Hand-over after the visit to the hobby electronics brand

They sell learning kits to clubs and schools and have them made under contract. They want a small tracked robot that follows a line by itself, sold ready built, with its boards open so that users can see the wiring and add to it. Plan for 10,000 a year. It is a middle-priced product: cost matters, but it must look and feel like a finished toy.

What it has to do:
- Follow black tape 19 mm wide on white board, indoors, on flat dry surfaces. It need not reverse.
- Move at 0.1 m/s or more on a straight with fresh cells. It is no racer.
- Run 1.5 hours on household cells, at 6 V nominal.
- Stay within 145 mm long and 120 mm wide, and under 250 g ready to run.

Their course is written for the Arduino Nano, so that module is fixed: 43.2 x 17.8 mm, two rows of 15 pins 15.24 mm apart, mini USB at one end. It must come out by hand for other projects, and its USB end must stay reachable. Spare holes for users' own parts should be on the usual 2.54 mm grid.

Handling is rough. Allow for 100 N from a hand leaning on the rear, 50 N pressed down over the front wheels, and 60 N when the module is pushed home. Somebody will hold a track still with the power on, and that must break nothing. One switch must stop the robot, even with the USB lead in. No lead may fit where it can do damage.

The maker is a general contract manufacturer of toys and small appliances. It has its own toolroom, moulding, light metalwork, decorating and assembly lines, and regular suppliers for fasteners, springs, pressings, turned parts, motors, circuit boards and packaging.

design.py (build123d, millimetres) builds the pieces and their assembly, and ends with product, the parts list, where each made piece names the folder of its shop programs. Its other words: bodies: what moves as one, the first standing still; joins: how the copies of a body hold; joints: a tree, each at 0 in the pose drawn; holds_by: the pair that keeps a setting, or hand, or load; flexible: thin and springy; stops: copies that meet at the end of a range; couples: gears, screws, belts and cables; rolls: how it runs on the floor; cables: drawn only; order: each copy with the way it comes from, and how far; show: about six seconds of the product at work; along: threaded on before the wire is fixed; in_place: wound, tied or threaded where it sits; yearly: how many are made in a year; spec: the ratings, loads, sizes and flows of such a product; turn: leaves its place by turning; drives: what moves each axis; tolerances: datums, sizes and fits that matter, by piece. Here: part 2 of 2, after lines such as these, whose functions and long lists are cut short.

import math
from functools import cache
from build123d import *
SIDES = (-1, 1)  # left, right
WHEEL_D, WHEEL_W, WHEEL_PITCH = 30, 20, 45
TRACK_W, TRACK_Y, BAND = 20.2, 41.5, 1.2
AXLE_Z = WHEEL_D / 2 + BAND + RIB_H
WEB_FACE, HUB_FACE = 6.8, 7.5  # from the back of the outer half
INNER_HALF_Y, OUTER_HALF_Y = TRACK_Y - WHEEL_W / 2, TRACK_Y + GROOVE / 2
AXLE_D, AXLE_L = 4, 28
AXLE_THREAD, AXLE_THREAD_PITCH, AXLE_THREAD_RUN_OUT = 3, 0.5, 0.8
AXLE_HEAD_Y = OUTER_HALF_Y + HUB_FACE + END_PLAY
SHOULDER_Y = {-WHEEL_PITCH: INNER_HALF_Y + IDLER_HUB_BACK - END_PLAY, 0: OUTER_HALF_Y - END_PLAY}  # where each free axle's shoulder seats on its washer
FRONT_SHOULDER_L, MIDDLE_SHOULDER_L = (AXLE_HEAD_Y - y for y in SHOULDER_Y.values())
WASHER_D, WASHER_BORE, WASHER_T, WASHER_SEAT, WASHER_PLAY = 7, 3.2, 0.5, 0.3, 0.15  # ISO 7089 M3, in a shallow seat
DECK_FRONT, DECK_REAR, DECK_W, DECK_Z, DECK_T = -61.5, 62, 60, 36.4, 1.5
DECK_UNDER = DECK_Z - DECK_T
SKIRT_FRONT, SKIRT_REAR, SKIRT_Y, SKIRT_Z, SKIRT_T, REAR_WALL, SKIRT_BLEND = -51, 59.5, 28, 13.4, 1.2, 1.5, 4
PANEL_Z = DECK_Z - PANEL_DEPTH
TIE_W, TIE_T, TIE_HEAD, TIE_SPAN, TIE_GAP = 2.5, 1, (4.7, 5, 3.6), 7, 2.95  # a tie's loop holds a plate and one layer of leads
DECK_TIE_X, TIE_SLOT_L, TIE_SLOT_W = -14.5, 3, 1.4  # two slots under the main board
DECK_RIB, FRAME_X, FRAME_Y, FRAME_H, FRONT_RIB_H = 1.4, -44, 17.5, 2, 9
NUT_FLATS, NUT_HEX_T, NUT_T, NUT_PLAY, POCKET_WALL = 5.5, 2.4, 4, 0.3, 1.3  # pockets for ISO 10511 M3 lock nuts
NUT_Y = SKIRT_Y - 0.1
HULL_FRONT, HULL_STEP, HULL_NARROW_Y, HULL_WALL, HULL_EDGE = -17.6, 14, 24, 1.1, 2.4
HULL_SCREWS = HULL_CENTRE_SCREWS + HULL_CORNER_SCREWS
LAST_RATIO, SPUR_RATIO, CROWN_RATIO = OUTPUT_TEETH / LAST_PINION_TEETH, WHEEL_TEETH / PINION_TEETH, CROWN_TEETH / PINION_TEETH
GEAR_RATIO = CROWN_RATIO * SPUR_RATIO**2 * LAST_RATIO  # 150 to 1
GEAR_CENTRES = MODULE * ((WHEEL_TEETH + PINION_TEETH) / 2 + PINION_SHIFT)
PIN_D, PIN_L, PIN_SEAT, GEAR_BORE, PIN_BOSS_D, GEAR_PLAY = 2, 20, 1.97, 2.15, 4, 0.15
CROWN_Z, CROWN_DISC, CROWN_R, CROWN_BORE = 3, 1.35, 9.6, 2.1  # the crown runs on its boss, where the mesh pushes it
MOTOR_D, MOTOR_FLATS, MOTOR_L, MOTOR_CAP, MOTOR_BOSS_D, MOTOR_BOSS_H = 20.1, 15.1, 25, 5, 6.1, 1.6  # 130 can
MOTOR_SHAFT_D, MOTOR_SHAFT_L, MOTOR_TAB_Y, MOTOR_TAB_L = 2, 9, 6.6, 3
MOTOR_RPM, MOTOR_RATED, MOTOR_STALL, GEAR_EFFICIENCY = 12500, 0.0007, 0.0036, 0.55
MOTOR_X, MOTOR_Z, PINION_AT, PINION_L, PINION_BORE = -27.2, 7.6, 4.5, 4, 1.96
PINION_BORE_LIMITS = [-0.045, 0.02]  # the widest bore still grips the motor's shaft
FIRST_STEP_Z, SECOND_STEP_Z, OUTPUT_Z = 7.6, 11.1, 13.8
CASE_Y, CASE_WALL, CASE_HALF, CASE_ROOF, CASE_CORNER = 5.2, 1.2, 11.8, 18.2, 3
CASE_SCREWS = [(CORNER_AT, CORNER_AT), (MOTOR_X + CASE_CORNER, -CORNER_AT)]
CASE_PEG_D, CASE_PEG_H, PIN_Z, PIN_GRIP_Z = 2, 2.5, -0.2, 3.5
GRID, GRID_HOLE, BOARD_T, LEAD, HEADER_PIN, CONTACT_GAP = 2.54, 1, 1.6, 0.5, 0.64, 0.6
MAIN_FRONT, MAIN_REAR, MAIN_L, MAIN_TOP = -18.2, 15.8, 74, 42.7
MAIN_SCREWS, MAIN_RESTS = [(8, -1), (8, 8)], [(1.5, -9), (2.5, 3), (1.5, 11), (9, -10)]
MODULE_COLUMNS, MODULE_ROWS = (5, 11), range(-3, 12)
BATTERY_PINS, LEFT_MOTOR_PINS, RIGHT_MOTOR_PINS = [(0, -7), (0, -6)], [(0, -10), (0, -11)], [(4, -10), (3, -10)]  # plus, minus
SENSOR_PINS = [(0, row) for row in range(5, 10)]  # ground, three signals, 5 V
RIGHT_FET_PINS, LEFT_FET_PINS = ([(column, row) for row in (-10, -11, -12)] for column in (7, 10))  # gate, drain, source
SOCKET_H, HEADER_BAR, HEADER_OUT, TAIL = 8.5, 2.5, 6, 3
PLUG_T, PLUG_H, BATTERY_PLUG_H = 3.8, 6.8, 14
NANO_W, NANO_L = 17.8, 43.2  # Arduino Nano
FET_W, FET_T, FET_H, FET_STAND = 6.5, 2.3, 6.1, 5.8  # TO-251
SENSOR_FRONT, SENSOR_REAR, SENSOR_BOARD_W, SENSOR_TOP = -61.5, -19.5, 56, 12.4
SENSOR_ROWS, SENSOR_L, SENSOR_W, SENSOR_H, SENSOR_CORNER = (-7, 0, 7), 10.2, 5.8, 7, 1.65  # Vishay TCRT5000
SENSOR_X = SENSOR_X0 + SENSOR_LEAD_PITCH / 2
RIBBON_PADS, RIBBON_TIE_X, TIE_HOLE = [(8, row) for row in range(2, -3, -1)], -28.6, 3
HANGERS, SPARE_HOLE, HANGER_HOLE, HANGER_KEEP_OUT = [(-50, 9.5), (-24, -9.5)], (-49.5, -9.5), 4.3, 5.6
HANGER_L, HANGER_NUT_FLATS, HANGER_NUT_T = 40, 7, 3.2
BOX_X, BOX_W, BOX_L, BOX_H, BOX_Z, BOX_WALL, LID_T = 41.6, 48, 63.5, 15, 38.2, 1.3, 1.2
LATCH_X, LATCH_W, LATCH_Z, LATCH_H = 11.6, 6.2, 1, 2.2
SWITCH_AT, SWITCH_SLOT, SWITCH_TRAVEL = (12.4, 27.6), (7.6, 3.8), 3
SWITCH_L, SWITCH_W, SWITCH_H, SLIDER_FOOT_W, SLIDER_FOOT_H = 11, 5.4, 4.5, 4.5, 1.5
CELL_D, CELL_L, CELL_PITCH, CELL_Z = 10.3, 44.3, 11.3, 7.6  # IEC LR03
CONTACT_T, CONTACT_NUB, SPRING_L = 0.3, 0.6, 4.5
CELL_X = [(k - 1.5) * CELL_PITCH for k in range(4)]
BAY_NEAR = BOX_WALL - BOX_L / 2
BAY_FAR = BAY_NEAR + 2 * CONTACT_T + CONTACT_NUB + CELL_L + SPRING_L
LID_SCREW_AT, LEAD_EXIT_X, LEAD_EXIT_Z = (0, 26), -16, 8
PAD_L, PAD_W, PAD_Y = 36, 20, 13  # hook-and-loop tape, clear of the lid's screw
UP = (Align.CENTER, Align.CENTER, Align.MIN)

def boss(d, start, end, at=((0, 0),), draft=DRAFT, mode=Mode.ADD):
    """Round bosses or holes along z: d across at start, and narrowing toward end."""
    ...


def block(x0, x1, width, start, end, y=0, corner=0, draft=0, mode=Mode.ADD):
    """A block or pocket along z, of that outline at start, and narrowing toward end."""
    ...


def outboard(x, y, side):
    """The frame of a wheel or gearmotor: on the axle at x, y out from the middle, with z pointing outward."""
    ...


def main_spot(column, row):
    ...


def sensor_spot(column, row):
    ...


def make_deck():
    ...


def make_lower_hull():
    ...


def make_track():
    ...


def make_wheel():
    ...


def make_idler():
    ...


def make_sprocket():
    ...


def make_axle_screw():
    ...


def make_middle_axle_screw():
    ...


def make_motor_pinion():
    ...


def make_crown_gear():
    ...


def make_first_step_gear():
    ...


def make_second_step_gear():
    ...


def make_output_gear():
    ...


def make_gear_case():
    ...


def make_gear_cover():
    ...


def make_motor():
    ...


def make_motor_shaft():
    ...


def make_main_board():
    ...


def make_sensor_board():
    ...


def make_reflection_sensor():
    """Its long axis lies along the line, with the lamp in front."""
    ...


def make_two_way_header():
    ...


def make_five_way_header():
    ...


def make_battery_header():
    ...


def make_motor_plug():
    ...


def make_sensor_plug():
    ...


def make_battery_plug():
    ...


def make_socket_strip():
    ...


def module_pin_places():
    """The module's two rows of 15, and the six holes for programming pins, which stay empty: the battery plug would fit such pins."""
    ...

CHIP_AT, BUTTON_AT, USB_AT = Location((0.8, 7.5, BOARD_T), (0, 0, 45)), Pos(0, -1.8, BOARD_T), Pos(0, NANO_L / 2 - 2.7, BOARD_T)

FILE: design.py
def make_module_pins():
    rows, _ = module_pin_places()
    with BuildPart() as metal:
        with Locations(*[(x, y, -HEADER_BAR - HEADER_OUT) for x, y in rows]):
            Box(HEADER_PIN, HEADER_PIN, HEADER_OUT + HEADER_BAR + BOARD_T + 1.2, align=UP)
        with Locations(*[(x, y, BOARD_T) for x, y in rows]):
            Cone(0.9, 0.5, 0.8, align=UP)  # solder
        with Locations(USB_AT):  # mini USB B
            Box(7.7, 9, 3.9, align=UP)
            with Locations((0, 1.5, 0.4)):
                Box(6.9, 6, 3.1, align=UP, mode=Mode.SUBTRACT)
            with Locations((-2.2, 1.5, 3.4), (2.2, 1.5, 3.4)):
                Box(0.9, 3, 0.5, align=UP, mode=Mode.SUBTRACT)
        with Locations(BUTTON_AT):
            Box(4.6, 3.8, 1.5, align=UP)
        with Locations(CHIP_AT):
            with PolarLocations(4, 4):
                with GridLocations(0, 0.8, 1, 8):
                    Box(1, 0.4, 0.6, align=UP)
        with Locations(Location((5, 1.6, BOARD_T), (0, 0, 45))):
            Box(3.2, 1.3, 0.9, align=UP)  # resonator
        with Locations(*[(x, -7.6, BOARD_T) for x in (-3.9, -1.3, 1.3, 3.9)]):
            Box(1.2, 2, 0.7, align=UP)  # lamps
    return metal.part


def make_module_board():
    rows, programming = module_pin_places()
    with BuildPart() as board:
        with BuildSketch():
            Rectangle(NANO_W, NANO_L)
            with Locations(*rows, *programming):
                Rectangle(HEADER_PIN, HEADER_PIN, mode=Mode.SUBTRACT)
            with GridLocations(6 * GRID, 16 * GRID, 2, 2):
                Circle(0.8, mode=Mode.SUBTRACT)
        extrude(amount=BOARD_T)
    return board.part


def make_module_chips():
    rows, _ = module_pin_places()
    with BuildPart() as black:
        with Locations(*[(x, y, -HEADER_BAR) for x, y in rows]):
            Box(GRID, GRID, HEADER_BAR, align=UP)
            Box(HEADER_PIN, HEADER_PIN, HEADER_BAR, align=UP, mode=Mode.SUBTRACT)
        with Locations(CHIP_AT):
            Box(7, 7, 1.1, align=UP)  # processor
        with Locations(BUTTON_AT * Pos(0, 0, 1.5)):
            Cylinder(1, 0.9, align=UP)  # reset button
        with Locations((0, 6, -1.8)):
            Box(5.3, 10.2, 1.8, align=UP)  # USB interface
        with Locations((0, -11, -1.6)):
            Box(6.5, 3.5, 1.6, align=UP)  # 5 V regulator
    return black.part


def make_mosfet_body():
    with BuildPart() as body:
        with Locations((1 - FET_T / 2 + 0.1, 0, FET_STAND)):
            Box(FET_T - 0.5, FET_W, FET_H, align=UP)
    return body.part


def make_mosfet_leads():
    with BuildPart() as leads:
        with GridLocations(0, GRID, 1, 3):
            with Locations((0, 0, -TAIL)):
                Box(LEAD, 0.7, TAIL + FET_STAND, align=UP)
        with Locations((1.1, 0, FET_STAND + 0.6)):
            Box(0.5, 5.3, FET_H + 0.4, align=UP)  # tab
    return leads.part


# ---------------------------------------------------------------- battery box


def make_box_case():
    inside_w, inside_l, roof = BOX_W - 2 * BOX_WALL, BOX_L - 2 * BOX_WALL, BOX_H - BOX_WALL
    with BuildPart() as case:
        block(-BOX_W / 2, BOX_W / 2, BOX_L, 0, BOX_H, corner=2.2)
        fillet(case.faces().sort_by(Axis.Z)[-1].edges(), 1.1)
        block(-inside_w / 2, inside_w / 2, inside_l, 0, roof, corner=0.8, mode=Mode.SUBTRACT)
        # bulkhead, cell troughs and the boss of the lid's screw
        block(-inside_w / 2, inside_w / 2, 1, LID_T, roof, y=BAY_FAR + 0.5)
        block(-inside_w / 2, inside_w / 2, 1, LID_T, roof, y=BAY_NEAR + 12)
        block(-inside_w / 2, inside_w / 2, 1, LID_T, roof, y=BAY_FAR - 12)
        with BuildSketch(Plane.XZ.offset(-BAY_FAR)):
            with Locations(*[(x, CELL_Z) for x in CELL_X]):
                Circle(CELL_D / 2 + 0.1)
                Rectangle(CELL_D + 0.2, CELL_Z, align=(Align.CENTER, Align.MAX))
        extrude(amount=BAY_FAR - BAY_NEAR, mode=Mode.SUBTRACT)
        boss(5, LID_T, roof, [LID_SCREW_AT], 0)
        boss(1.5, LID_T, roof - 2, [LID_SCREW_AT], 0, Mode.SUBTRACT)
        # cradle of the switch
        with Locations((*SWITCH_AT, roof - SWITCH_H - 0.8)):
            Box(SWITCH_L + 1.6, SWITCH_W + 1.6, SWITCH_H + 0.8, align=UP)
            Box(SWITCH_L - 2, 2, 0.8, align=UP, mode=Mode.SUBTRACT)
        with Locations((*SWITCH_AT, roof - SWITCH_H)):
            Box(SWITCH_L, SWITCH_W, SWITCH_H, align=UP, mode=Mode.SUBTRACT)
        # switch window, latch windows, way out for the leads
        with Locations((*SWITCH_AT, roof)):
            Box(*SWITCH_SLOT, BOX_WALL, align=UP, mode=Mode.SUBTRACT)
        with Locations(*[(side * LATCH_X, BAY_NEAR - BOX_WALL / 2, LATCH_Z) for side in SIDES]):
            Box(LATCH_W, BOX_WALL, LATCH_H, align=UP, mode=Mode.SUBTRACT)
        with Locations((LEAD_EXIT_X, BOX_L / 2, LEAD_EXIT_Z)):
            Box(3.8, 3 * BOX_WALL, 2.2, mode=Mode.SUBTRACT)
        with Locations(*[(x, BAY_FAR + 0.5, CELL_Z) for x in (CELL_X[0], CELL_X[-1])]):
            Box(2.4, 1, 2.4, mode=Mode.SUBTRACT)
    return case.part


def make_box_lid():
    w, length = BOX_W - 2 * BOX_WALL - 0.2, BOX_L - 2 * BOX_WALL - 0.2
    with BuildPart() as lid:
        block(-w / 2, w / 2, length, 0, LID_T, corner=0.8)
        with Locations(*[(side * LATCH_X, 0.1 + BAY_NEAR, LATCH_Z + 0.05) for side in SIDES]):
            Box(LATCH_W - 0.8, 2, 1.1, align=UP)  # hooks
        for y in (BAY_NEAR + 16, BAY_FAR - 16):
            block(1 - w / 2, w / 2 - 1, 1, LID_T, CELL_Z - CELL_D / 2, y=y)  # the cells lie on these ribs
        boss(2.2, 0, LID_T, [LID_SCREW_AT], 0, Mode.SUBTRACT)
        boss(4, 0, 0.9, [LID_SCREW_AT], 45, Mode.SUBTRACT)
    return lid.part


def make_box_contacts():
    """Three bridges and two end plates, each with a nub for a plus pole or a conical spring."""
    with BuildPart() as contacts:
        for first, last, y in ((0, 1, BAY_NEAR), (2, 3, BAY_NEAR), (1, 2, BAY_FAR - CONTACT_T), (0, 0, BAY_FAR - CONTACT_T), (3, 3, BAY_FAR - CONTACT_T)):
            block(CELL_X[first] - 4.5, CELL_X[last] + 4.5, CONTACT_T, CELL_Z - 4.5, CELL_Z + 4.5, y=y + CONTACT_T / 2, corner=0)
        for k, x in enumerate(CELL_X):
            with Locations(cell_place(k)):
                with Locations((0, 0, CELL_L)):
                    Cylinder(2, CONTACT_NUB, align=UP)
                with Locations((0, 0, -SPRING_L)):
                    Cone(3.6, 2.2, SPRING_L, align=UP)
                    Cone(3, 1.6, SPRING_L, align=UP, mode=Mode.SUBTRACT)
    return contacts.part


def cell_place(k):
    """The cells lie head to tail; the first has its minus pole, and the last its plus pole, at the switch end."""
    way = 1 if k % 2 else -1
    minus = BAY_NEAR + CONTACT_T + SPRING_L if way > 0 else BAY_FAR - CONTACT_T - SPRING_L
    return Location(Plane((CELL_X[k], minus, CELL_Z), x_dir=(1, 0, 0), z_dir=(0, way, 0)))


def make_box_switch():
    with BuildPart() as switch:
        with Locations((*SWITCH_AT, BOX_H - BOX_WALL - SWITCH_H)):
            Box(SWITCH_L, SWITCH_W, SWITCH_H, align=UP)
            with Locations((0, 0, SWITCH_H - SLIDER_FOOT_H)):
                Box(SWITCH_SLOT[0], SLIDER_FOOT_W + 0.1, SLIDER_FOOT_H, align=UP, mode=Mode.SUBTRACT)
            with Locations((0, 0, -2.5), (3, 0, -2.5)):
                Box(1.2, 0.4, 2.5, align=UP)  # terminals
    return switch.part


def make_box_slider():
    with BuildPart() as slider:
        with Locations((SWITCH_AT[0] + SWITCH_TRAVEL / 2, SWITCH_AT[1], BOX_H - BOX_WALL - SLIDER_FOOT_H)):
            Box(SWITCH_SLOT[0] - SWITCH_TRAVEL, SLIDER_FOOT_W, SLIDER_FOOT_H - 0.1, align=UP)
            Box(SWITCH_SLOT[0] - SWITCH_TRAVEL, 3.3, SLIDER_FOOT_H + BOX_WALL + 0.2, align=UP)
            with Locations(*[(x, 0, SLIDER_FOOT_H + BOX_WALL) for x in (-1.2, 0, 1.2)]):
                Box(0.5, 3.3, 0.2, align=UP, mode=Mode.SUBTRACT)
    return slider.part


def make_cell():
    with BuildPart() as cell:
        boss(CELL_D, 0, CELL_L - 1.2, draft=0)
        chamfer(cell.edges().filter_by(GeomType.CIRCLE), 0.4)
        boss(3.7, CELL_L - 1.2, CELL_L, draft=0)
    return cell.part


def make_box_pad():
    with BuildPart() as pad:
        Box(PAD_L, PAD_W, BOX_Z - DECK_Z, align=UP)
    return pad.part


# ---------------------------------------------------------------- standard parts


def pan_screw(d, length, head_d, head_h, point, tip_d):
    """A pan head screw with a cross recess; the head bears on z = 0."""
    with BuildPart() as screw:
        boss(head_d, 0, head_h, draft=0)
        fillet(screw.edges().group_by(Axis.Z)[-1], 0.5 * head_h)
        boss(d, point - length, 0, draft=0)
        with Locations((0, 0, -length)):
            Cone(tip_d / 2, d / 2, point, align=UP)
        with Locations(*[Location((0, 0, 0.4 * head_h), (0, 0, turn)) for turn in (0, 90)]):
            Box(0.5 * head_d, 0.12 * head_d, head_h, align=UP, mode=Mode.SUBTRACT)
    return screw.part


def make_case_screw():
    return pan_screw(2.2, 16, 4.2, 1.8, 1.8, 0.4)


def make_hull_screw():
    return pan_screw(2.2, 9.5, 4.2, 1.8, 1.8, 0.4)


def make_board_screw():
    return pan_screw(2.2, 9.5, 4.2, 1.8, 1.8, 0.4)


def make_drive_screw():
    return pan_screw(2.9, 19, 5.5, 2.4, 2.3, 0.6)


def make_hanger_screw():
    return pan_screw(4, HANGER_L, 8, 3.1, 0.5, 3.1)


def make_lid_screw():
    with BuildPart() as screw:
        boss(4, 0, -1, draft=45)
        boss(2, -1, -5.6, draft=0)
        boss(2, -5.6, -8, draft=20)
    return screw.part


def hex_nut(d, flats, thick):
    with BuildPart() as nut:
        boss(flats * 1.16, 0, thick, draft=0)
        chamfer(nut.edges().filter_by(GeomType.CIRCLE), flats * 0.07)
        with BuildSketch():
            RegularPolygon(flats / 2, 6, major_radius=False)
            Circle(d / 2, mode=Mode.SUBTRACT)
        extrude(amount=thick, mode=Mode.INTERSECT)
    return nut.part


def make_axle_nut():
    with BuildPart() as nut:
        add(hex_nut(AXLE_THREAD, NUT_FLATS, NUT_HEX_T))
        boss(NUT_FLATS - 0.3, NUT_HEX_T, NUT_T, draft=0)  # collar round the nylon ring
        fillet(nut.edges().group_by(Axis.Z)[-1], 0.6)
        boss(AXLE_THREAD, NUT_HEX_T, NUT_T, draft=0, mode=Mode.SUBTRACT)
    return nut.part


def make_hanger_nut():
    return hex_nut(4, HANGER_NUT_FLATS, HANGER_NUT_T)


def make_axle_washer():
    with BuildPart() as washer:
        boss(WASHER_D, 0, WASHER_T, draft=0)
        boss(WASHER_BORE, 0, WASHER_T, draft=0, mode=Mode.SUBTRACT)
    return washer.part


def make_cable_tie():
    """Drawn tight through a plate, whose back is z = 0, and round the leads that run along x on it; the tail is cut off."""
    with BuildPart() as tie:
        with BuildSketch(Plane.YZ):
            with Locations((0, TIE_GAP / 2)):
                RectangleRounded(TIE_SPAN + 2 * TIE_T, TIE_GAP + 2 * TIE_T, TIE_T + 0.2)
                RectangleRounded(TIE_SPAN, TIE_GAP, 0.2, mode=Mode.SUBTRACT)
        extrude(amount=TIE_W / 2, both=True)
        with Locations((0, 0, TIE_GAP + TIE_T / 2)):
            Box(*TIE_HEAD, align=UP)
    return tie.part


def make_gear_pin():
    with BuildPart() as pin:
        boss(PIN_D, 0, PIN_L, draft=0)
        chamfer(pin.edges().filter_by(GeomType.CIRCLE), 0.2)
    return pin.part


# ---------------------------------------------------------------- places


def gearmotor(side):
    return outboard(WHEEL_PITCH, CASE_Y, side)


def motor_place(side):
    return gearmotor(side) * Location(Plane((MOTOR_X, 0, MOTOR_Z), x_dir=(0, 1, 0), z_dir=(1, 0, 0)))


def on_main(pins, lift=0):
    """The place of a part whose pins, in a row along its y, stand in those holes of the main board."""
    (x0, y0), (x1, y1) = main_spot(*pins[0]), main_spot(*pins[-1])
    return Location(((x0 + x1) / 2, (y0 + y1) / 2, MAIN_TOP + lift), (0, 0, 90 if y0 == y1 else 0))


MOTOR_PINS = [LEFT_MOTOR_PINS, RIGHT_MOTOR_PINS]
SOCKET_PINS = [[(column, row) for row in MODULE_ROWS] for column in MODULE_COLUMNS]
MODULE_AT = Pos(*main_spot(sum(MODULE_COLUMNS) / 2, MODULE_ROWS[7]), MAIN_TOP + SOCKET_H + HEADER_BAR)
SENSOR_BOARD_AT = Location((0, 0, SENSOR_TOP), (180, 0, 0))
BOX_AT = Pos(BOX_X, 0, BOX_Z)
DOWN = Rot(180, 0, 0)

if __name__ == "__main__":
    wheel, idler, sprocket, track, axle_screw = make_wheel(), make_idler(), make_sprocket(), make_track(), make_axle_screw()
    gear_case, gear_cover, gear_pin = make_gear_case(), make_gear_cover(), make_gear_pin()
    first_step_gear, second_step_gear = make_first_step_gear(), make_second_step_gear()
    crown_gear, output_gear, motor_pinion = make_crown_gear(), make_output_gear(), make_motor_pinion()
    motor, motor_shaft, cell, box_pad = make_motor(), make_motor_shaft(), make_cell(), make_box_pad()
    case_screw, hull_screw, board_screw, drive_screw = make_case_screw(), make_hull_screw(), make_board_screw(), make_drive_screw()
    hanger_screw, hanger_nut, axle_nut = make_hanger_screw(), make_hanger_nut(), make_axle_nut()
    middle_axle_screw, axle_washer, cable_tie = make_middle_axle_screw(), make_axle_washer(), make_cable_tie()
    header, socket_strip, motor_plug = make_two_way_header(), make_socket_strip(), make_motor_plug()
    mosfet_body, mosfet_leads, sensor = make_mosfet_body(), make_mosfet_leads(), make_reflection_sensor()
    free_axles = [(x, side) for x in SHOULDER_Y for side in SIDES]
    assembly = Compound(children=[
        make_deck(),  # Deck-1
        make_lower_hull(),  # Lower hull-1
        *[Pos(x, y, SKIRT_Z - HULL_WALL) * DOWN * hull_screw for x, y in HULL_SCREWS],  # Hull screw
        *[gearmotor(side) * gear_case for side in SIDES],  # Gear case
        *[gearmotor(side) * gear_cover for side in SIDES],  # Gear cover
        *[gearmotor(side) * Pos(x, y, -CASE_WALL) * DOWN * case_screw for side in SIDES for x, y in CASE_SCREWS],  # Case screw
        *[gearmotor(side) * Pos(x, 0, PIN_Z) * gear_pin for side in SIDES for x in (0, -GEAR_CENTRES)],  # Gear pin
        *[motor_place(side) * motor for side in SIDES],  # Motor
        *[motor_place(side) * motor_shaft for side in SIDES],  # Motor shaft
        *[motor_place(side) * Location((0, 0, PINION_AT), (0, 0, 90)) * motor_pinion for side in SIDES],  # Motor pinion
        *[gearmotor(side) * Pos(-GEAR_CENTRES, 0, CROWN_Z) * crown_gear for side in SIDES],  # Crown gear
        *[gearmotor(side) * Pos(0, 0, FIRST_STEP_Z) * first_step_gear for side in SIDES],  # First step gear
        *[gearmotor(side) * Location((-GEAR_CENTRES, 0, SECOND_STEP_Z), (0, 0, 180)) * second_step_gear for side in SIDES],  # Second step gear
        *[gearmotor(side) * Pos(0, 0, OUTPUT_Z) * output_gear for side in SIDES],  # Output gear
        *[outboard(WHEEL_PITCH, INNER_HALF_Y, side) * sprocket for side in SIDES],  # Sprocket
        *[outboard(-WHEEL_PITCH, INNER_HALF_Y, side) * idler for side in SIDES],  # Idler
        *[outboard(x, OUTER_HALF_Y, side) * wheel for x in (-WHEEL_PITCH, 0, WHEEL_PITCH) for side in SIDES],  # Wheel
        *[outboard(-WHEEL_PITCH, AXLE_HEAD_Y, side) * axle_screw for side in SIDES],  # Axle screw
        *[outboard(0, AXLE_HEAD_Y, side) * middle_axle_screw for side in SIDES],  # Middle axle screw
        *[outboard(x, SHOULDER_Y[x] - WASHER_T, side) * axle_washer for x, side in free_axles],  # Axle washer
        *[outboard(x, NUT_Y, side) * DOWN * Rot(0, 0, 30) * axle_nut for x, side in free_axles],  # Axle nut
        *[outboard(WHEEL_PITCH, OUTER_HALF_Y + HUB_FACE, side) * drive_screw for side in SIDES],  # Drive screw
        *[outboard(0, TRACK_Y, side) * track for side in SIDES],  # Track
        SENSOR_BOARD_AT * make_sensor_board(),  # Sensor board-1
        *[SENSOR_BOARD_AT * Pos(SENSOR_X, row * GRID, BOARD_T) * sensor for row in SENSOR_ROWS],  # Reflection sensor
        *[Pos(x, y, SENSOR_TOP - BOARD_T) * DOWN * hanger_screw for x, y in HANGERS],  # Hanger screw
        *[Pos(x, y, z) * hanger_nut for (x, y), z in zip(HANGERS, (DECK_Z, PANEL_Z))],  # Hanger nut
        Pos(DECK_TIE_X, 0, DECK_Z) * DOWN * cable_tie,  # Cable tie-1
        Pos(RIBBON_TIE_X, 0, SENSOR_TOP - BOARD_T) * cable_tie,  # Cable tie-2
        Pos(0, 0, MAIN_TOP - BOARD_T) * make_main_board(),  # Main board-1
        *[Pos(*main_spot(*p), MAIN_TOP) * board_screw for p in MAIN_SCREWS],  # Board screw
        *[on_main(pins) * socket_strip for pins in SOCKET_PINS],  # Socket strip
        *[on_main(pins) * header for pins in MOTOR_PINS],  # Two way header
        on_main(BATTERY_PINS) * make_battery_header(),  # Battery header-1
        on_main(SENSOR_PINS) * make_five_way_header(),  # Five way header-1
        *[on_main(pins) * mosfet_body for pins in (LEFT_FET_PINS, RIGHT_FET_PINS)],  # Mosfet body
        *[on_main(pins) * mosfet_leads for pins in (LEFT_FET_PINS, RIGHT_FET_PINS)],  # Mosfet leads
        MODULE_AT * make_module_board(),  # Module board-1
        MODULE_AT * make_module_pins(),  # Module pins-1
        MODULE_AT * make_module_chips(),  # Module chips-1
        *[on_main(pins, HEADER_BAR) * motor_plug for pins in MOTOR_PINS],  # Motor plug
        on_main(SENSOR_PINS, HEADER_BAR) * make_sensor_plug(),  # Sensor plug-1
        on_main(BATTERY_PINS, HEADER_BAR) * make_battery_plug(),  # Battery plug-1
        *[Pos(BOX_X, side * PAD_Y, DECK_Z) * box_pad for side in SIDES],  # Box pad
        BOX_AT * make_box_case(),  # Box case-1
        BOX_AT * make_box_lid(),  # Box lid-1
        BOX_AT * make_box_contacts(),  # Box contacts-1
        BOX_AT * make_box_switch(),  # Box switch-1
        BOX_AT * make_box_slider(),  # Box slider-1
        BOX_AT * Pos(*LID_SCREW_AT, 0) * DOWN * make_lid_screw(),  # Lid screw-1
        *[BOX_AT * cell_place(k) * cell for k in range(len(CELL_X))],  # Cell
    ])

# ---------------------------------------------------------------- wiring

WIRE_D, LINK_D, RIBBON_CORE, BEND_R = 1.4, 1.2, 1.35, 4.2
RED, BLUE, BLACK, GREEN, PALE = "#c8283c plastic", "#2848a8 plastic", "#1a1a1a plastic", "#1f6a5a plastic", "#cfcdc6 plastic"
RISING, FALLING = (0, 0, 1), (0, 0, -1)


def headings(points, first, last):
    """The way a wire runs at each of its points."""
    points = [Vector(p) for p in points]
    between = [((b - a).normalized() + (c - b).normalized()).normalized() for a, b, c in zip(points, points[1:], points[2:])]
    return [Vector(first).normalized(), *between, Vector(last).normalized()]


def wire(colour, points, first=RISING, last=FALLING, d=WIRE_D):
    return {"d": d, "finish": colour, "through": [["chassis", list(Vector(p)), list(way)] for p, way in zip(points, headings(points, first, last))]}


def core(path, offset):
    """One core of a flat cable. A row of its path is x, y, z, and how far the cable's width is turned from y toward x."""
    points = [row[:3] for row in path]
    across = [Vector(math.sin(a), math.cos(a), math.sin(a) / 2) for a in (math.radians(row[3]) for row in path)]
    ways = headings(points, Vector(points[1]) - points[0], Vector(points[-1]) - points[-2])
    return [Vector(p) + (w - way * w.dot(way)).normalized() * offset for p, w, way in zip(points, across, ways)]


def plug_mouth(pin, height=PLUG_H):
    return (*main_spot(*pin), MAIN_TOP + HEADER_BAR + height - 0.5)


def turn_up(x, y, z, way):
    """A bend from level, where a lead runs along x that way, to upright."""
    return [(x + way * BEND_R * math.sin(a), y, z + BEND_R * (1 - math.cos(a))) for a in (0, math.pi / 4, math.pi / 2)]


def motor_lead(colour, side, tab, lane, loop, pin):
    """From a motor's upper or lower terminal, forward under the deck through the tie, up through the slot, and over in a loop to its plug."""
    x, y, z = WHEEL_PITCH + MOTOR_X - MOTOR_L - MOTOR_TAB_L + 0.6, CASE_Y + MOTOR_Z, AXLE_Z + tab * MOTOR_TAB_Y
    under, bend = DECK_UNDER - WIRE_D / 2, [(math.sin(a), math.cos(a)) for a in (0, math.pi / 4, math.pi / 2)]
    inward = [(x, lane + side * BEND_R * (1 - sin), z + BEND_R * (1 - cos)) for sin, cos in bend]
    forward = [(x - BEND_R * (1 - cos), lane, under - BEND_R * (1 - sin)) for sin, cos in bend]
    rise = turn_up(DECK_TIE_X - TIE_W, lane, under, -1)
    return wire(colour, [(x, side * (y - 1), z), *inward, (x, lane, z + BEND_R + WIRE_D / 2), *forward, *rise, *loop, plug_mouth(pin)], (0, -side, 0))


def link(colour, start, end, over):
    """A wire link on the main board, from hole to hole over points (x, y, height above the board)."""
    points = [(*main_spot(*start), MAIN_TOP), *[(x, y, MAIN_TOP + h) for x, y, h in over], (*main_spot(*end), MAIN_TOP)]
    rise, fall = (Vector(points[1]) - points[0]).normalized(), (Vector(points[-1]) - points[-2]).normalized()
    return wire(colour, points, rise + Vector(RISING) * 0.5, fall + Vector(FALLING) * 0.5, LINK_D)


RIBBON_X = -22.1
RIBBON_PATH = [(RIBBON_X, 0, 30, 0), (RIBBON_X, 0, 35, 0), (-24, -1, 43.5, 15), (-28.5, -1.5, 53, 45), (-35, -1, 64.5, 75), (-42, -1, 77, 90), (-47.5, 0, 88, 90), (-49.5, 3, 96, 90),
               (-46, 10, 99.5, 90), (-38, 17, 96, 90), (-29.5, 21, 88, 85), (-22.5, 22, 77, 60), (-17.5, 20, 66, 25)]
BATTERY_PATH = [(23, 41, 49, 20), (14, 43, 58, 20), (3, 39, 68, 20), (-14, 28, 84, 10), (-28, 17, 97, 0), (-34, 9, 102, 330), (-38, 2, 99, 290), (-35, -2, 91, 270), (-28, -5, 79, 250), (-19.5, -13, 68, 200)]
LEFT_PLUS_LOOP = [(-21.5, 0.8, 43), (-26.5, 5.5, 52), (-33, 10.5, 64), (-36, 13, 75), (-33.5, 13.5, 82.5), (-29, 8.5, 86.5), (-26, 0, 87), (-21.5, -10, 84), (-18, -18, 79), (-16, -23, 70), (-15, -25, 60)]
LEFT_MINUS_LOOP = [(-21.5, 3, 43), (-25.5, 7.5, 51.5), (-30, 11.5, 61), (-31.5, 12, 71), (-27.5, 9, 79), (-23, 0, 83), (-18.5, -11, 83), (-15.7, -19.5, 78), (-15, -25.5, 72), (-15, -27.5, 62)]
RIGHT_PLUS_LOOP = [(-21, 7.5, 43), (-23.5, 11.5, 51.5), (-26.5, 11, 63), (-23, 9, 73.5), (-16, 8, 80), (-7, 4, 83), (-2, -3, 84), (0.5, -13, 82), (-1, -22, 75), (-3.5, -25, 62)]
RIGHT_MINUS_LOOP = [(-21.3, 4.8, 43), (-23.5, 9, 52), (-25.5, 7, 62), (-25, 5, 72), (-21, 5, 82), (-13, 4, 89), (-4, 2, 90.5), (3, -5, 89), (5.5, -13, 84), (2, -22, 76), (-5, -27, 63)]
LINKS = {  # colour, its two holes, and its way
    "left motor minus": (BLACK, (1, -11), (11, -11), [(-8.5, -30.5, 1.8), (-1, -33, 1.8), (6.5, -34, 2.2), (11.2, -31.9, 2.4)]),
    "right motor plus": (RED, (1, -7), (2, -10), [(-11, -21.5, 1.8)]),
    "power ground": (BLACK, (2, -6), (8, -6), [(-6, -15.5, 1.3), (1.5, -15.5, 1.3)]),
    "sensor ground": (GREEN, (1, 4), (3, -8), [(-11, 5, 1.8), (-10, -2, 1.8), (-7.5, -9, 2.4), (-6.5, -16, 2.9)]),
    "module ground": (BLACK, (2, 5), (3, -2), [(-9, 9.5, 1.6), (-7.5, 4.5, 1.6), (-7.2, -1, 1.6)]),
    "sensor 5 V": (RED, (4, 1), (3, 10), [(-5.5, 8, 3.5), (-6.5, 20, 4.5)]),
    "left fuse": (RED, (10, -3), (11, -6), [(11.5, -11.5, 1.8)]),
    "right fuse": (RED, (9, -3), (9, -6), [(8, -11.5, 1.8)]),
}


def box_point(x, y, z):
    return BOX_X + x, y, BOX_Z + z


def battery_lead(colour, hand, terminal, way, inside, pin):
    exit_x = LEAD_EXIT_X + hand * 0.8
    out = [box_point(exit_x, BOX_L / 2 - 2, LEAD_EXIT_Z), box_point(exit_x, BOX_L / 2 + 3, LEAD_EXIT_Z)]
    return wire(colour, [terminal, *inside, *out, *core(BATTERY_PATH, hand * 0.75), plug_mouth(pin, BATTERY_PLUG_H)], way)


def ribbon_core(k):
    x, y = sensor_spot(*RIBBON_PADS[k])
    lane, flat = (k - 2) * RIBBON_CORE, SENSOR_TOP + RIBBON_CORE / 2
    tied = [(x, -y, SENSOR_TOP + LEAD), (RIBBON_TIE_X - TIE_W / 2, lane, flat), *turn_up(RIBBON_X - BEND_R, lane, flat, 1)]
    return wire(PALE, [*tied, *core(RIBBON_PATH, lane), plug_mouth(SENSOR_PINS[k])], (1, 0, 0), d=RIBBON_CORE)


# ---------------------------------------------------------------- product

NAMES = {1: "left", 2: "right"}
BOX_UNIT = "battery holder with lid and switch 4 x AAA, 63.5 x 48 x 15, 6 V 2 A"
MODULE_UNIT = "Arduino Nano 3 controller module, ATmega328P, 5 V, mini USB, without programming pins"
MOTOR_UNIT = "small brushed DC motor 130, 6 V, 12500 rpm"
MOSFET_UNIT = "logic-level N-channel MOSFET 30 V 20 A, TO-251"
RATED_TORQUE, PEAK_TORQUE = (math.floor(1000 * torque * GEAR_RATIO * GEAR_EFFICIENCY) / 1000 for torque in (MOTOR_RATED, MOTOR_STALL))
DECK_BLUE, TRACK_BLUE, AMBER, TAN = "#1f2a8e plastic", "#1f47b0 plastic", "#c9a433 plastic", "#d9c08a plastic"


def copies(name, *numbers):
    return [f"{name}-{n}" for n in numbers]


def side_bodies(n):
    side = NAMES[n]
    return {
        f"{side} drive": [f"Output gear-{n}", f"Sprocket-{n}", f"Wheel-{4 + n}", f"Drive screw-{n}"],
        f"{side} middle wheel": [f"Wheel-{2 + n}"],
        f"{side} idler": [f"Idler-{n}", f"Wheel-{n}"],
        f"{side} second step": [f"Second step gear-{n}"],
        f"{side} first step": [f"First step gear-{n}"],
        f"{side} crown": [f"Crown gear-{n}"],
        f"{side} rotor": [f"Motor shaft-{n}", f"Motor pinion-{n}"],
    }


def side_joints(n):
    """Positive turns of the wheels drive forward."""
    side, s = NAMES[n], SIDES[n - 1]
    motor_y, lay_x, forward = CASE_Y + MOTOR_Z, WHEEL_PITCH - GEAR_CENTRES, [0, -1, 0]
    axes = [("drive", WHEEL_PITCH, TRACK_Y, forward), ("middle wheel", 0, TRACK_Y, forward), ("idler", -WHEEL_PITCH, TRACK_Y, forward),
            ("second step", lay_x, motor_y, forward), ("first step", WHEEL_PITCH, motor_y, forward), ("crown", lay_x, motor_y, forward),
            ("rotor", WHEEL_PITCH + MOTOR_X, motor_y, [-s, 0, 0])]
    return [{"name": f"{side} {name}", "type": "hinge", "on": "chassis", "moves": f"{side} {name}", "at": [x, s * y, AXLE_Z], "axis": axis} for name, x, y, axis in axes]


def side_couples(n):
    side = NAMES[n]
    train = [("drive", "Output gear"), ("second step", "Second step gear"), ("first step", "First step gear"), ("crown", "Crown gear"), ("rotor", "Motor pinion")]
    ratios = [-LAST_RATIO, -SPUR_RATIO, -SPUR_RATIO, -CROWN_RATIO]
    gears = [{"follows": f"{side} {b}", "drive": f"{side} {a}", "ratio": ratio, "between": [f"{gear_b}-{n}", f"{gear_a}-{n}"]} for (a, gear_a), (b, gear_b), ratio in zip(train, train[1:], ratios)]
    wheels = [{"follows": f"{side} {name}", "drive": f"{side} drive", "between": [wheel, f"Sprocket-{n}"], "belt": f"Track-{n}"} for name, wheel in (("idler", f"Idler-{n}"), ("middle wheel", f"Wheel-{2 + n}"))]
    return gears + wheels


def axle_thread(shoulder):
    return [{"male": True, "d": AXLE_THREAD, "pitch": AXLE_THREAD_PITCH, "from": [0, 0, -shoulder - AXLE_THREAD_RUN_OUT], "to": [0, 0, -AXLE_L]}]


def put(names, way, travel=25):
    return {"put": names, "from": list(way), "travel": travel}


def gearmotor_steps(n):
    out, pair = (0, SIDES[n - 1], 0), (2 * n - 1, 2 * n)
    return [
        {"group": f"{NAMES[n]} motor", "steps": [{"put": [f"Motor-{n}", f"Motor shaft-{n}"]}, put([f"Motor pinion-{n}"], (1, 0, 0), 8)]},
        {"group": f"{NAMES[n]} gearmotor", "steps": [
            {"put": [f"Gear case-{n}"]}, put(copies("Gear pin", *pair), out), put([f"Crown gear-{n}"], out), put([f"First step gear-{n}"], out), put([f"@{NAMES[n]} motor"], out),
            put([f"Second step gear-{n}"], out), put([f"Output gear-{n}"], out), put([f"Gear cover-{n}"], out, 35), put(copies("Case screw", *pair), (0, -SIDES[n - 1], 0))]},
    ]


def running_gear_steps(n):
    out = (0, SIDES[n - 1], 0)
    return [
        put(copies("Axle washer", n, 2 + n), out), put([f"Sprocket-{n}", f"Idler-{n}"], out), put(copies("Wheel", n, 2 + n, 4 + n), out),
        put([f"Axle screw-{n}", f"Middle axle screw-{n}", f"Drive screw-{n}"], out, 35),  # the axles to 0.2 N m over their lock nuts' drag: 11 MPa under the washers
        {"put": [f"Track-{n}"], "in_place": "wound"},  # a closed loop, stretched over the wheels
    ]


SOLDERED_TO_MAIN = [*copies("Socket strip", 1, 2), *copies("Two way header", 1, 2), "Battery header-1", "Five way header-1", *copies("Mosfet leads", 1, 2)]

PLUGGED = [("Motor plug-1", "Two way header-1"), ("Motor plug-2", "Two way header-2"), ("Battery plug-1", "Battery header-1"), ("Sensor plug-1", "Five way header-1"),
           ("Module pins-1", "Socket strip-1"), ("Module pins-1", "Socket strip-2")]

product = {
    "name": "Small tracked line-following robot",
    "yearly": 10000,
    "pieces": {
        "Deck": {"folder": "deck", "material": "ABS", "finish": DECK_BLUE},
        "Lower hull": {"folder": "lower_hull", "material": "ABS", "finish": "black plastic"},
        "Gear case": {"folder": "gear_case", "material": "ABS", "finish": "dark grey plastic"},
        "Gear cover": {"folder": "gear_cover", "material": "ABS", "finish": "dark grey plastic"},
        "Motor pinion": {"folder": "motor_pinion", "material": "acetal (POM)", "finish": "white plastic"},
        "Crown gear": {"folder": "crown_gear", "material": "acetal (POM)", "finish": "white plastic"},
        "First step gear": {"folder": "first_step_gear", "material": "acetal (POM)", "finish": "white plastic"},
        "Second step gear": {"folder": "second_step_gear", "material": "acetal (POM)", "finish": "white plastic"},
        "Output gear": {"folder": "output_gear", "material": "acetal (POM)", "finish": "white plastic"},
        "Wheel": {"folder": "wheel", "material": "ABS", "finish": AMBER},
        "Idler": {"folder": "idler", "material": "ABS", "finish": AMBER},
        "Sprocket": {"folder": "sprocket", "material": "ABS", "finish": AMBER},
        "Track": {"folder": "track", "material": "TPE", "finish": TRACK_BLUE},
        "Axle screw": {"folder": "axle_screw", "material": "cold-heading steel C10C", "finish": "zinc steel", "threads": axle_thread(FRONT_SHOULDER_L)},
        "Middle axle screw": {"folder": "middle_axle_screw", "material": "cold-heading steel C10C", "finish": "zinc steel", "threads": axle_thread(MIDDLE_SHOULDER_L)},
        "Main board": {"folder": "main_board", "material": "FR4", "finish": TAN},
        "Sensor board": {"folder": "sensor_board", "material": "FR4", "finish": TAN},
        "Motor": {"bought": MOTOR_UNIT, "material": "steel", "finish": "zinc steel", "grams": 16.6},
        "Motor shaft": {"bought": MOTOR_UNIT, "material": "steel", "finish": "steel", "grams": 0.27},
        "Gear pin": {"bought": "ISO2338 2x20"},
        "Case screw": {"bought": "TAPPING 2.2x16"},
        "Hull screw": {"bought": "TAPPING 2.2x9.5"},
        "Board screw": {"bought": "TAPPING 2.2x9.5"},
        "Drive screw": {"bought": "TAPPING 2.9x19"},
        "Axle nut": {"bought": "ISO10511 M3"},
        "Axle washer": {"bought": "ISO7089 M3"},
        "Hanger screw": {"bought": "ISO7045 M4x40", "material": "pa66", "finish": "white plastic", "grams": 0.72},  # nylon, to save weight
        "Hanger nut": {"bought": "ISO4032 M4", "material": "pa66", "finish": "white plastic", "grams": 0.11},
        "Cable tie": {"bought": "cable tie 2.5 x 100, nylon, 80 N", "material": "pa66", "finish": "black plastic", "grams": 0.3, "flexible": True},
        "Reflection sensor": {"bought": "TCRT5000 infrared reflection sensor", "material": "pc", "finish": "black plastic", "grams": 0.3},
        "Socket strip": {"bought": "pin header, female 1x15, 2.54 mm pitch, 8.5 mm high", "material": "pbt, phosphor bronze", "finish": "black plastic", "grams": 0.64},
        "Two way header": {"bought": "pin header 1x2, 2.54 mm pitch, straight, polarised", "material": "pbt, brass", "finish": "black plastic", "grams": 0.12},
        "Battery header": {"bought": "pin header 1x2, 2.54 mm pitch, straight, polarised, narrow key", "material": "pbt, brass", "finish": "black plastic", "grams": 0.12},
        "Five way header": {"bought": "pin header 1x5, 2.54 mm pitch, straight, polarised", "material": "pbt, brass", "finish": "black plastic", "grams": 0.3},
        "Motor plug": {"bought": "crimp plug 2-way, 2.54 mm pitch, 3 A, polarised", "material": "nylon, phosphor bronze", "finish": "white plastic", "grams": 0.2},
        "Sensor plug": {"bought": "crimp plug 5-way, 2.54 mm pitch, 3 A, polarised", "material": "nylon, phosphor bronze", "finish": "white plastic", "grams": 0.5},
        "Battery plug": {"bought": "jumper plug 2-way, 2.54 mm pitch, 3 A, polarised, narrow key", "material": "nylon, phosphor bronze", "finish": "black plastic", "grams": 0.3},
        # A transistor, the module and the box are each one bought unit, listed by their materials
        "Mosfet body": {"bought": MOSFET_UNIT, "material": "epoxy", "finish": "black plastic", "grams": 0.14},
        "Mosfet leads": {"bought": MOSFET_UNIT, "material": "copper, tinned", "finish": "zinc steel", "grams": 0.2},
        "Module board": {"bought": MODULE_UNIT, "material": "FR4", "finish": "#34488c plastic", "grams": 2.4},
        "Module pins": {"bought": MODULE_UNIT, "material": "brass, tinned", "finish": "zinc steel", "grams": 2.2},
        "Module chips": {"bought": MODULE_UNIT, "material": "epoxy", "finish": "black plastic", "grams": 1.1},
        "Box case": {"bought": BOX_UNIT, "material": "abs", "finish": "#2b2b2d plastic", "grams": 9.2},
        "Box lid": {"bought": BOX_UNIT, "material": "abs", "finish": "#2b2b2d plastic", "grams": 3.6},
        "Box contacts": {"bought": BOX_UNIT, "material": "spring steel, nickel-plated", "finish": "zinc steel", "grams": 2.4},
        "Box switch": {"bought": BOX_UNIT, "material": "steel", "finish": "zinc steel", "grams": 0.6},
        "Box slider": {"bought": BOX_UNIT, "material": "pom", "finish": "black plastic", "grams": 0.06},
        "Lid screw": {"bought": "WOOD 2x8"},  # the box's own countersunk tapping screw
        "Box pad": {"bought": "hook-and-loop tape, self-adhesive, 36 x 20", "material": "nylon fabric", "finish": "black fabric", "grams": 0.5},
        "Cell": {"bought": "CELL AAA", "grams": 11.5},
    },
    "bodies": {"chassis": ["Deck-1"], **side_bodies(1), **side_bodies(2), "slider": ["Box slider-1"]},
    "joins": [
        *[[f"Gear pin-{k}", f"Gear case-{(k + 1) // 2}", "press"] for k in (1, 2, 3, 4)],  # lightly; blind seats keep them in
        *[[f"Motor pinion-{n}", f"Motor shaft-{n}", "press"] for n in NAMES],  # 0.04 tight on the plain shaft, as the motor's maker asks
        *[[part, "Main board-1", "solder"] for part in SOLDERED_TO_MAIN],
        *[[part, "Sensor board-1", how] for part in copies("Reflection sensor", 1, 2, 3) for how in ("snap", "solder")],
        *[[plug, header, "press"] for plug, header in PLUGGED],  # spring contacts that pull apart by hand
        *[[pad, face, "glue"] for pad in copies("Box pad", 1, 2) for face in ("Deck-1", "Box lid-1")],  # each pad is two glued halves that peel apart to change the cells
    ],
    "tolerances": {"Motor pinion": {"features": [{"at": [0, 0, PINION_L / 2], "size": PINION_BORE_LIMITS}]}},
    "joints": [
        *side_joints(1), *side_joints(2),
        {"name": "power switch", "type": "slide", "on": "chassis", "moves": "slider", "at": list(box_point(*SWITCH_AT, BOX_H)), "axis": [1, 0, 0], "range": [-SWITCH_TRAVEL, 0], "holds_by": ["Box slider-1", "Box switch-1"]},
    ],
    "stops": [{"joint": "power switch", "at": at, "between": ["Box slider-1", "Box switch-1"]} for at in (-SWITCH_TRAVEL, 0)],
    "couples": [*side_couples(1), *side_couples(2)],
    # Torques are after the greased gears, and the speed is that without load. The joints turn both ways, but the board drives them forward only
    "drives": [{"joint": f"{side} drive", "by": [f"Motor-{n}", f"Motor shaft-{n}"], "rated": RATED_TORQUE, "peak": PEAK_TORQUE, "speed": round(6 * MOTOR_RPM / GEAR_RATIO)} for n, side in NAMES.items()],
    "rolls": {"along": [-1, 0, 0], "wheels": [[f"{side} drive", f"Sprocket-{n}"] for n, side in NAMES.items()]},
    # Battery rail: 4 x AAA, 6 V, 0.45 A running and 1.4 A at most; the red and black pair feeds J1. The switch in the box cuts both drives, also with USB plugged in.
    # Behind J1 a resettable 1.1 A fuse trips on a short. Cells and fuses hold a blocked motor to 0.75 A, three quarters of its peak torque
    # 7.2 V rail: a step-up converter under the module, 60 mA to VIN from 2 V up; half-used cells dip to 3.6 V when both motors start
    # 5 V rail: the module's regulator, 60 mA, for the processor and, through the ribbon on J4, three emitters at 11 mA.
    # Left motor: 0.29 A rated, red and blue pair on J2, switched by Q2 from D10. Right motor: the same on J3, by Q1 from D11.
    # Each motor has a resettable fuse of its own, which holds 0.3 A and is sure to trip at 0.6 A
    # Sensors: right, middle and left on A0, A1 and A2, through the ribbon. There are no brakes, encoders or fans.
    "cables": [
        *[ribbon_core(k) for k in range(len(SENSOR_PINS))],  # one flat cable, core by core
        motor_lead(RED, -1, 1, -1.5 * WIRE_D, LEFT_PLUS_LOOP, LEFT_MOTOR_PINS[0]),
        motor_lead(BLUE, -1, -1, -0.5 * WIRE_D, LEFT_MINUS_LOOP, LEFT_MOTOR_PINS[1]),
        motor_lead(RED, 1, 1, 1.5 * WIRE_D, RIGHT_PLUS_LOOP, RIGHT_MOTOR_PINS[0]),
        motor_lead(BLUE, 1, -1, 0.5 * WIRE_D, RIGHT_MINUS_LOOP, RIGHT_MOTOR_PINS[1]),
        battery_lead(RED, 1, box_point(SWITCH_AT[0] - 0.6, SWITCH_AT[1], 7.5), (-1, -0.6, 0), [box_point(5, 22.8, 7.6), box_point(-2, 22, 7.8), box_point(-12, 23.6, 8)], BATTERY_PINS[0]),
        battery_lead(BLACK, -1, box_point(CELL_X[0], BAY_FAR, CELL_Z), (0, 1, 0), [], BATTERY_PINS[1]),
        wire(RED, [box_point(CELL_X[-1], BAY_FAR, CELL_Z), box_point(SWITCH_AT[0] + 3, SWITCH_AT[1] - 0.2, 7.5)], (0, 1, 0), (0, 1, 0)),
        *[link(*row) for row in LINKS.values()],
    ],
    "order": [
        *gearmotor_steps(1), *gearmotor_steps(2),
        {"group": "sensor unit", "steps": [
            {"put": ["Sensor board-1"]}, put(copies("Reflection sensor", 1, 2, 3), FALLING),
            {"put": ["Cable tie-2"], "in_place": "tied"}]},  # over the ribbon, on the loose board
        {"group": "driver board", "steps": [
            {"put": ["Main board-1"]}, put(SOLDERED_TO_MAIN[:6], RISING), *[put([f"Mosfet body-{n}", f"Mosfet leads-{n}"], RISING) for n in NAMES]]},
        {"group": "battery", "steps": [
            {"put": ["Box case-1", "Box contacts-1", "Box switch-1", "Box slider-1"]}, put(copies("Cell", 1, 2, 3, 4), FALLING),
            {"put": ["Box lid-1"], "turn": {"at": list(box_point(0, BAY_NEAR, LATCH_Z)), "axis": [-1, 0, 0], "angle": 6}, "path": [[0, 2, 0], [0, 0, -20]]}, put(["Lid screw-1"], FALLING)]},
        {"put": ["Deck-1"]},
        put(copies("Axle nut", 1, 2, 3, 4), FALLING),
        put(["@left gearmotor"], FALLING, 30), put(["@right gearmotor"], FALLING, 30),
        {"put": ["Cable tie-1"], "in_place": "tied"},  # over the motor leads, while the deck lies open on its back
        put(["Lower hull-1"], FALLING), put(copies("Hull screw", 1, 2, 3, 4), FALLING),
        *running_gear_steps(1), *running_gear_steps(2),
        put(["@sensor unit"], FALLING), put(copies("Hanger screw", 1, 2), FALLING, 45), put(copies("Hanger nut", 1, 2), RISING),
        put(["@driver board"], RISING), put(copies("Board screw", 1, 2), RISING),
        put(["Module board-1", "Module pins-1", "Module chips-1"], RISING),
        put(copies("Box pad", 1, 2), RISING), put(["@battery"], RISING),
        put(["Motor plug-1", "Motor plug-2", "Sensor plug-1", "Battery plug-1"], RISING),
    ],
    "show": [
        {"move": {"power switch": -SWITCH_TRAVEL}, "seconds": 0.8},
        {"move": {"roll": 400}, "seconds": 4.4, "steady": True},
        {"move": {"power switch": 0}, "seconds": 0.8},
    ],
    "spec": {
        "size": [128, 103, None], "volts": 6, "run_hours": 1.5,
        "grams": 252,
        "loads": [  # a hand leaning on the box or the nose, the module being plugged in, a blocked track
            {"on": "Box case-1", "newtons": 100, "way": list(FALLING), "at": list(box_point(0, 0, BOX_H))},
            {"on": "Deck-1", "newtons": 50, "way": list(FALLING), "at": [FRAME_X, 0, DECK_Z]},
            {"on": "Module board-1", "newtons": 60, "way": list(FALLING), "at": list(MODULE_AT.position)},
            {"joint": "left drive", "newton_metres": PEAK_TORQUE},
        ],
    },
}
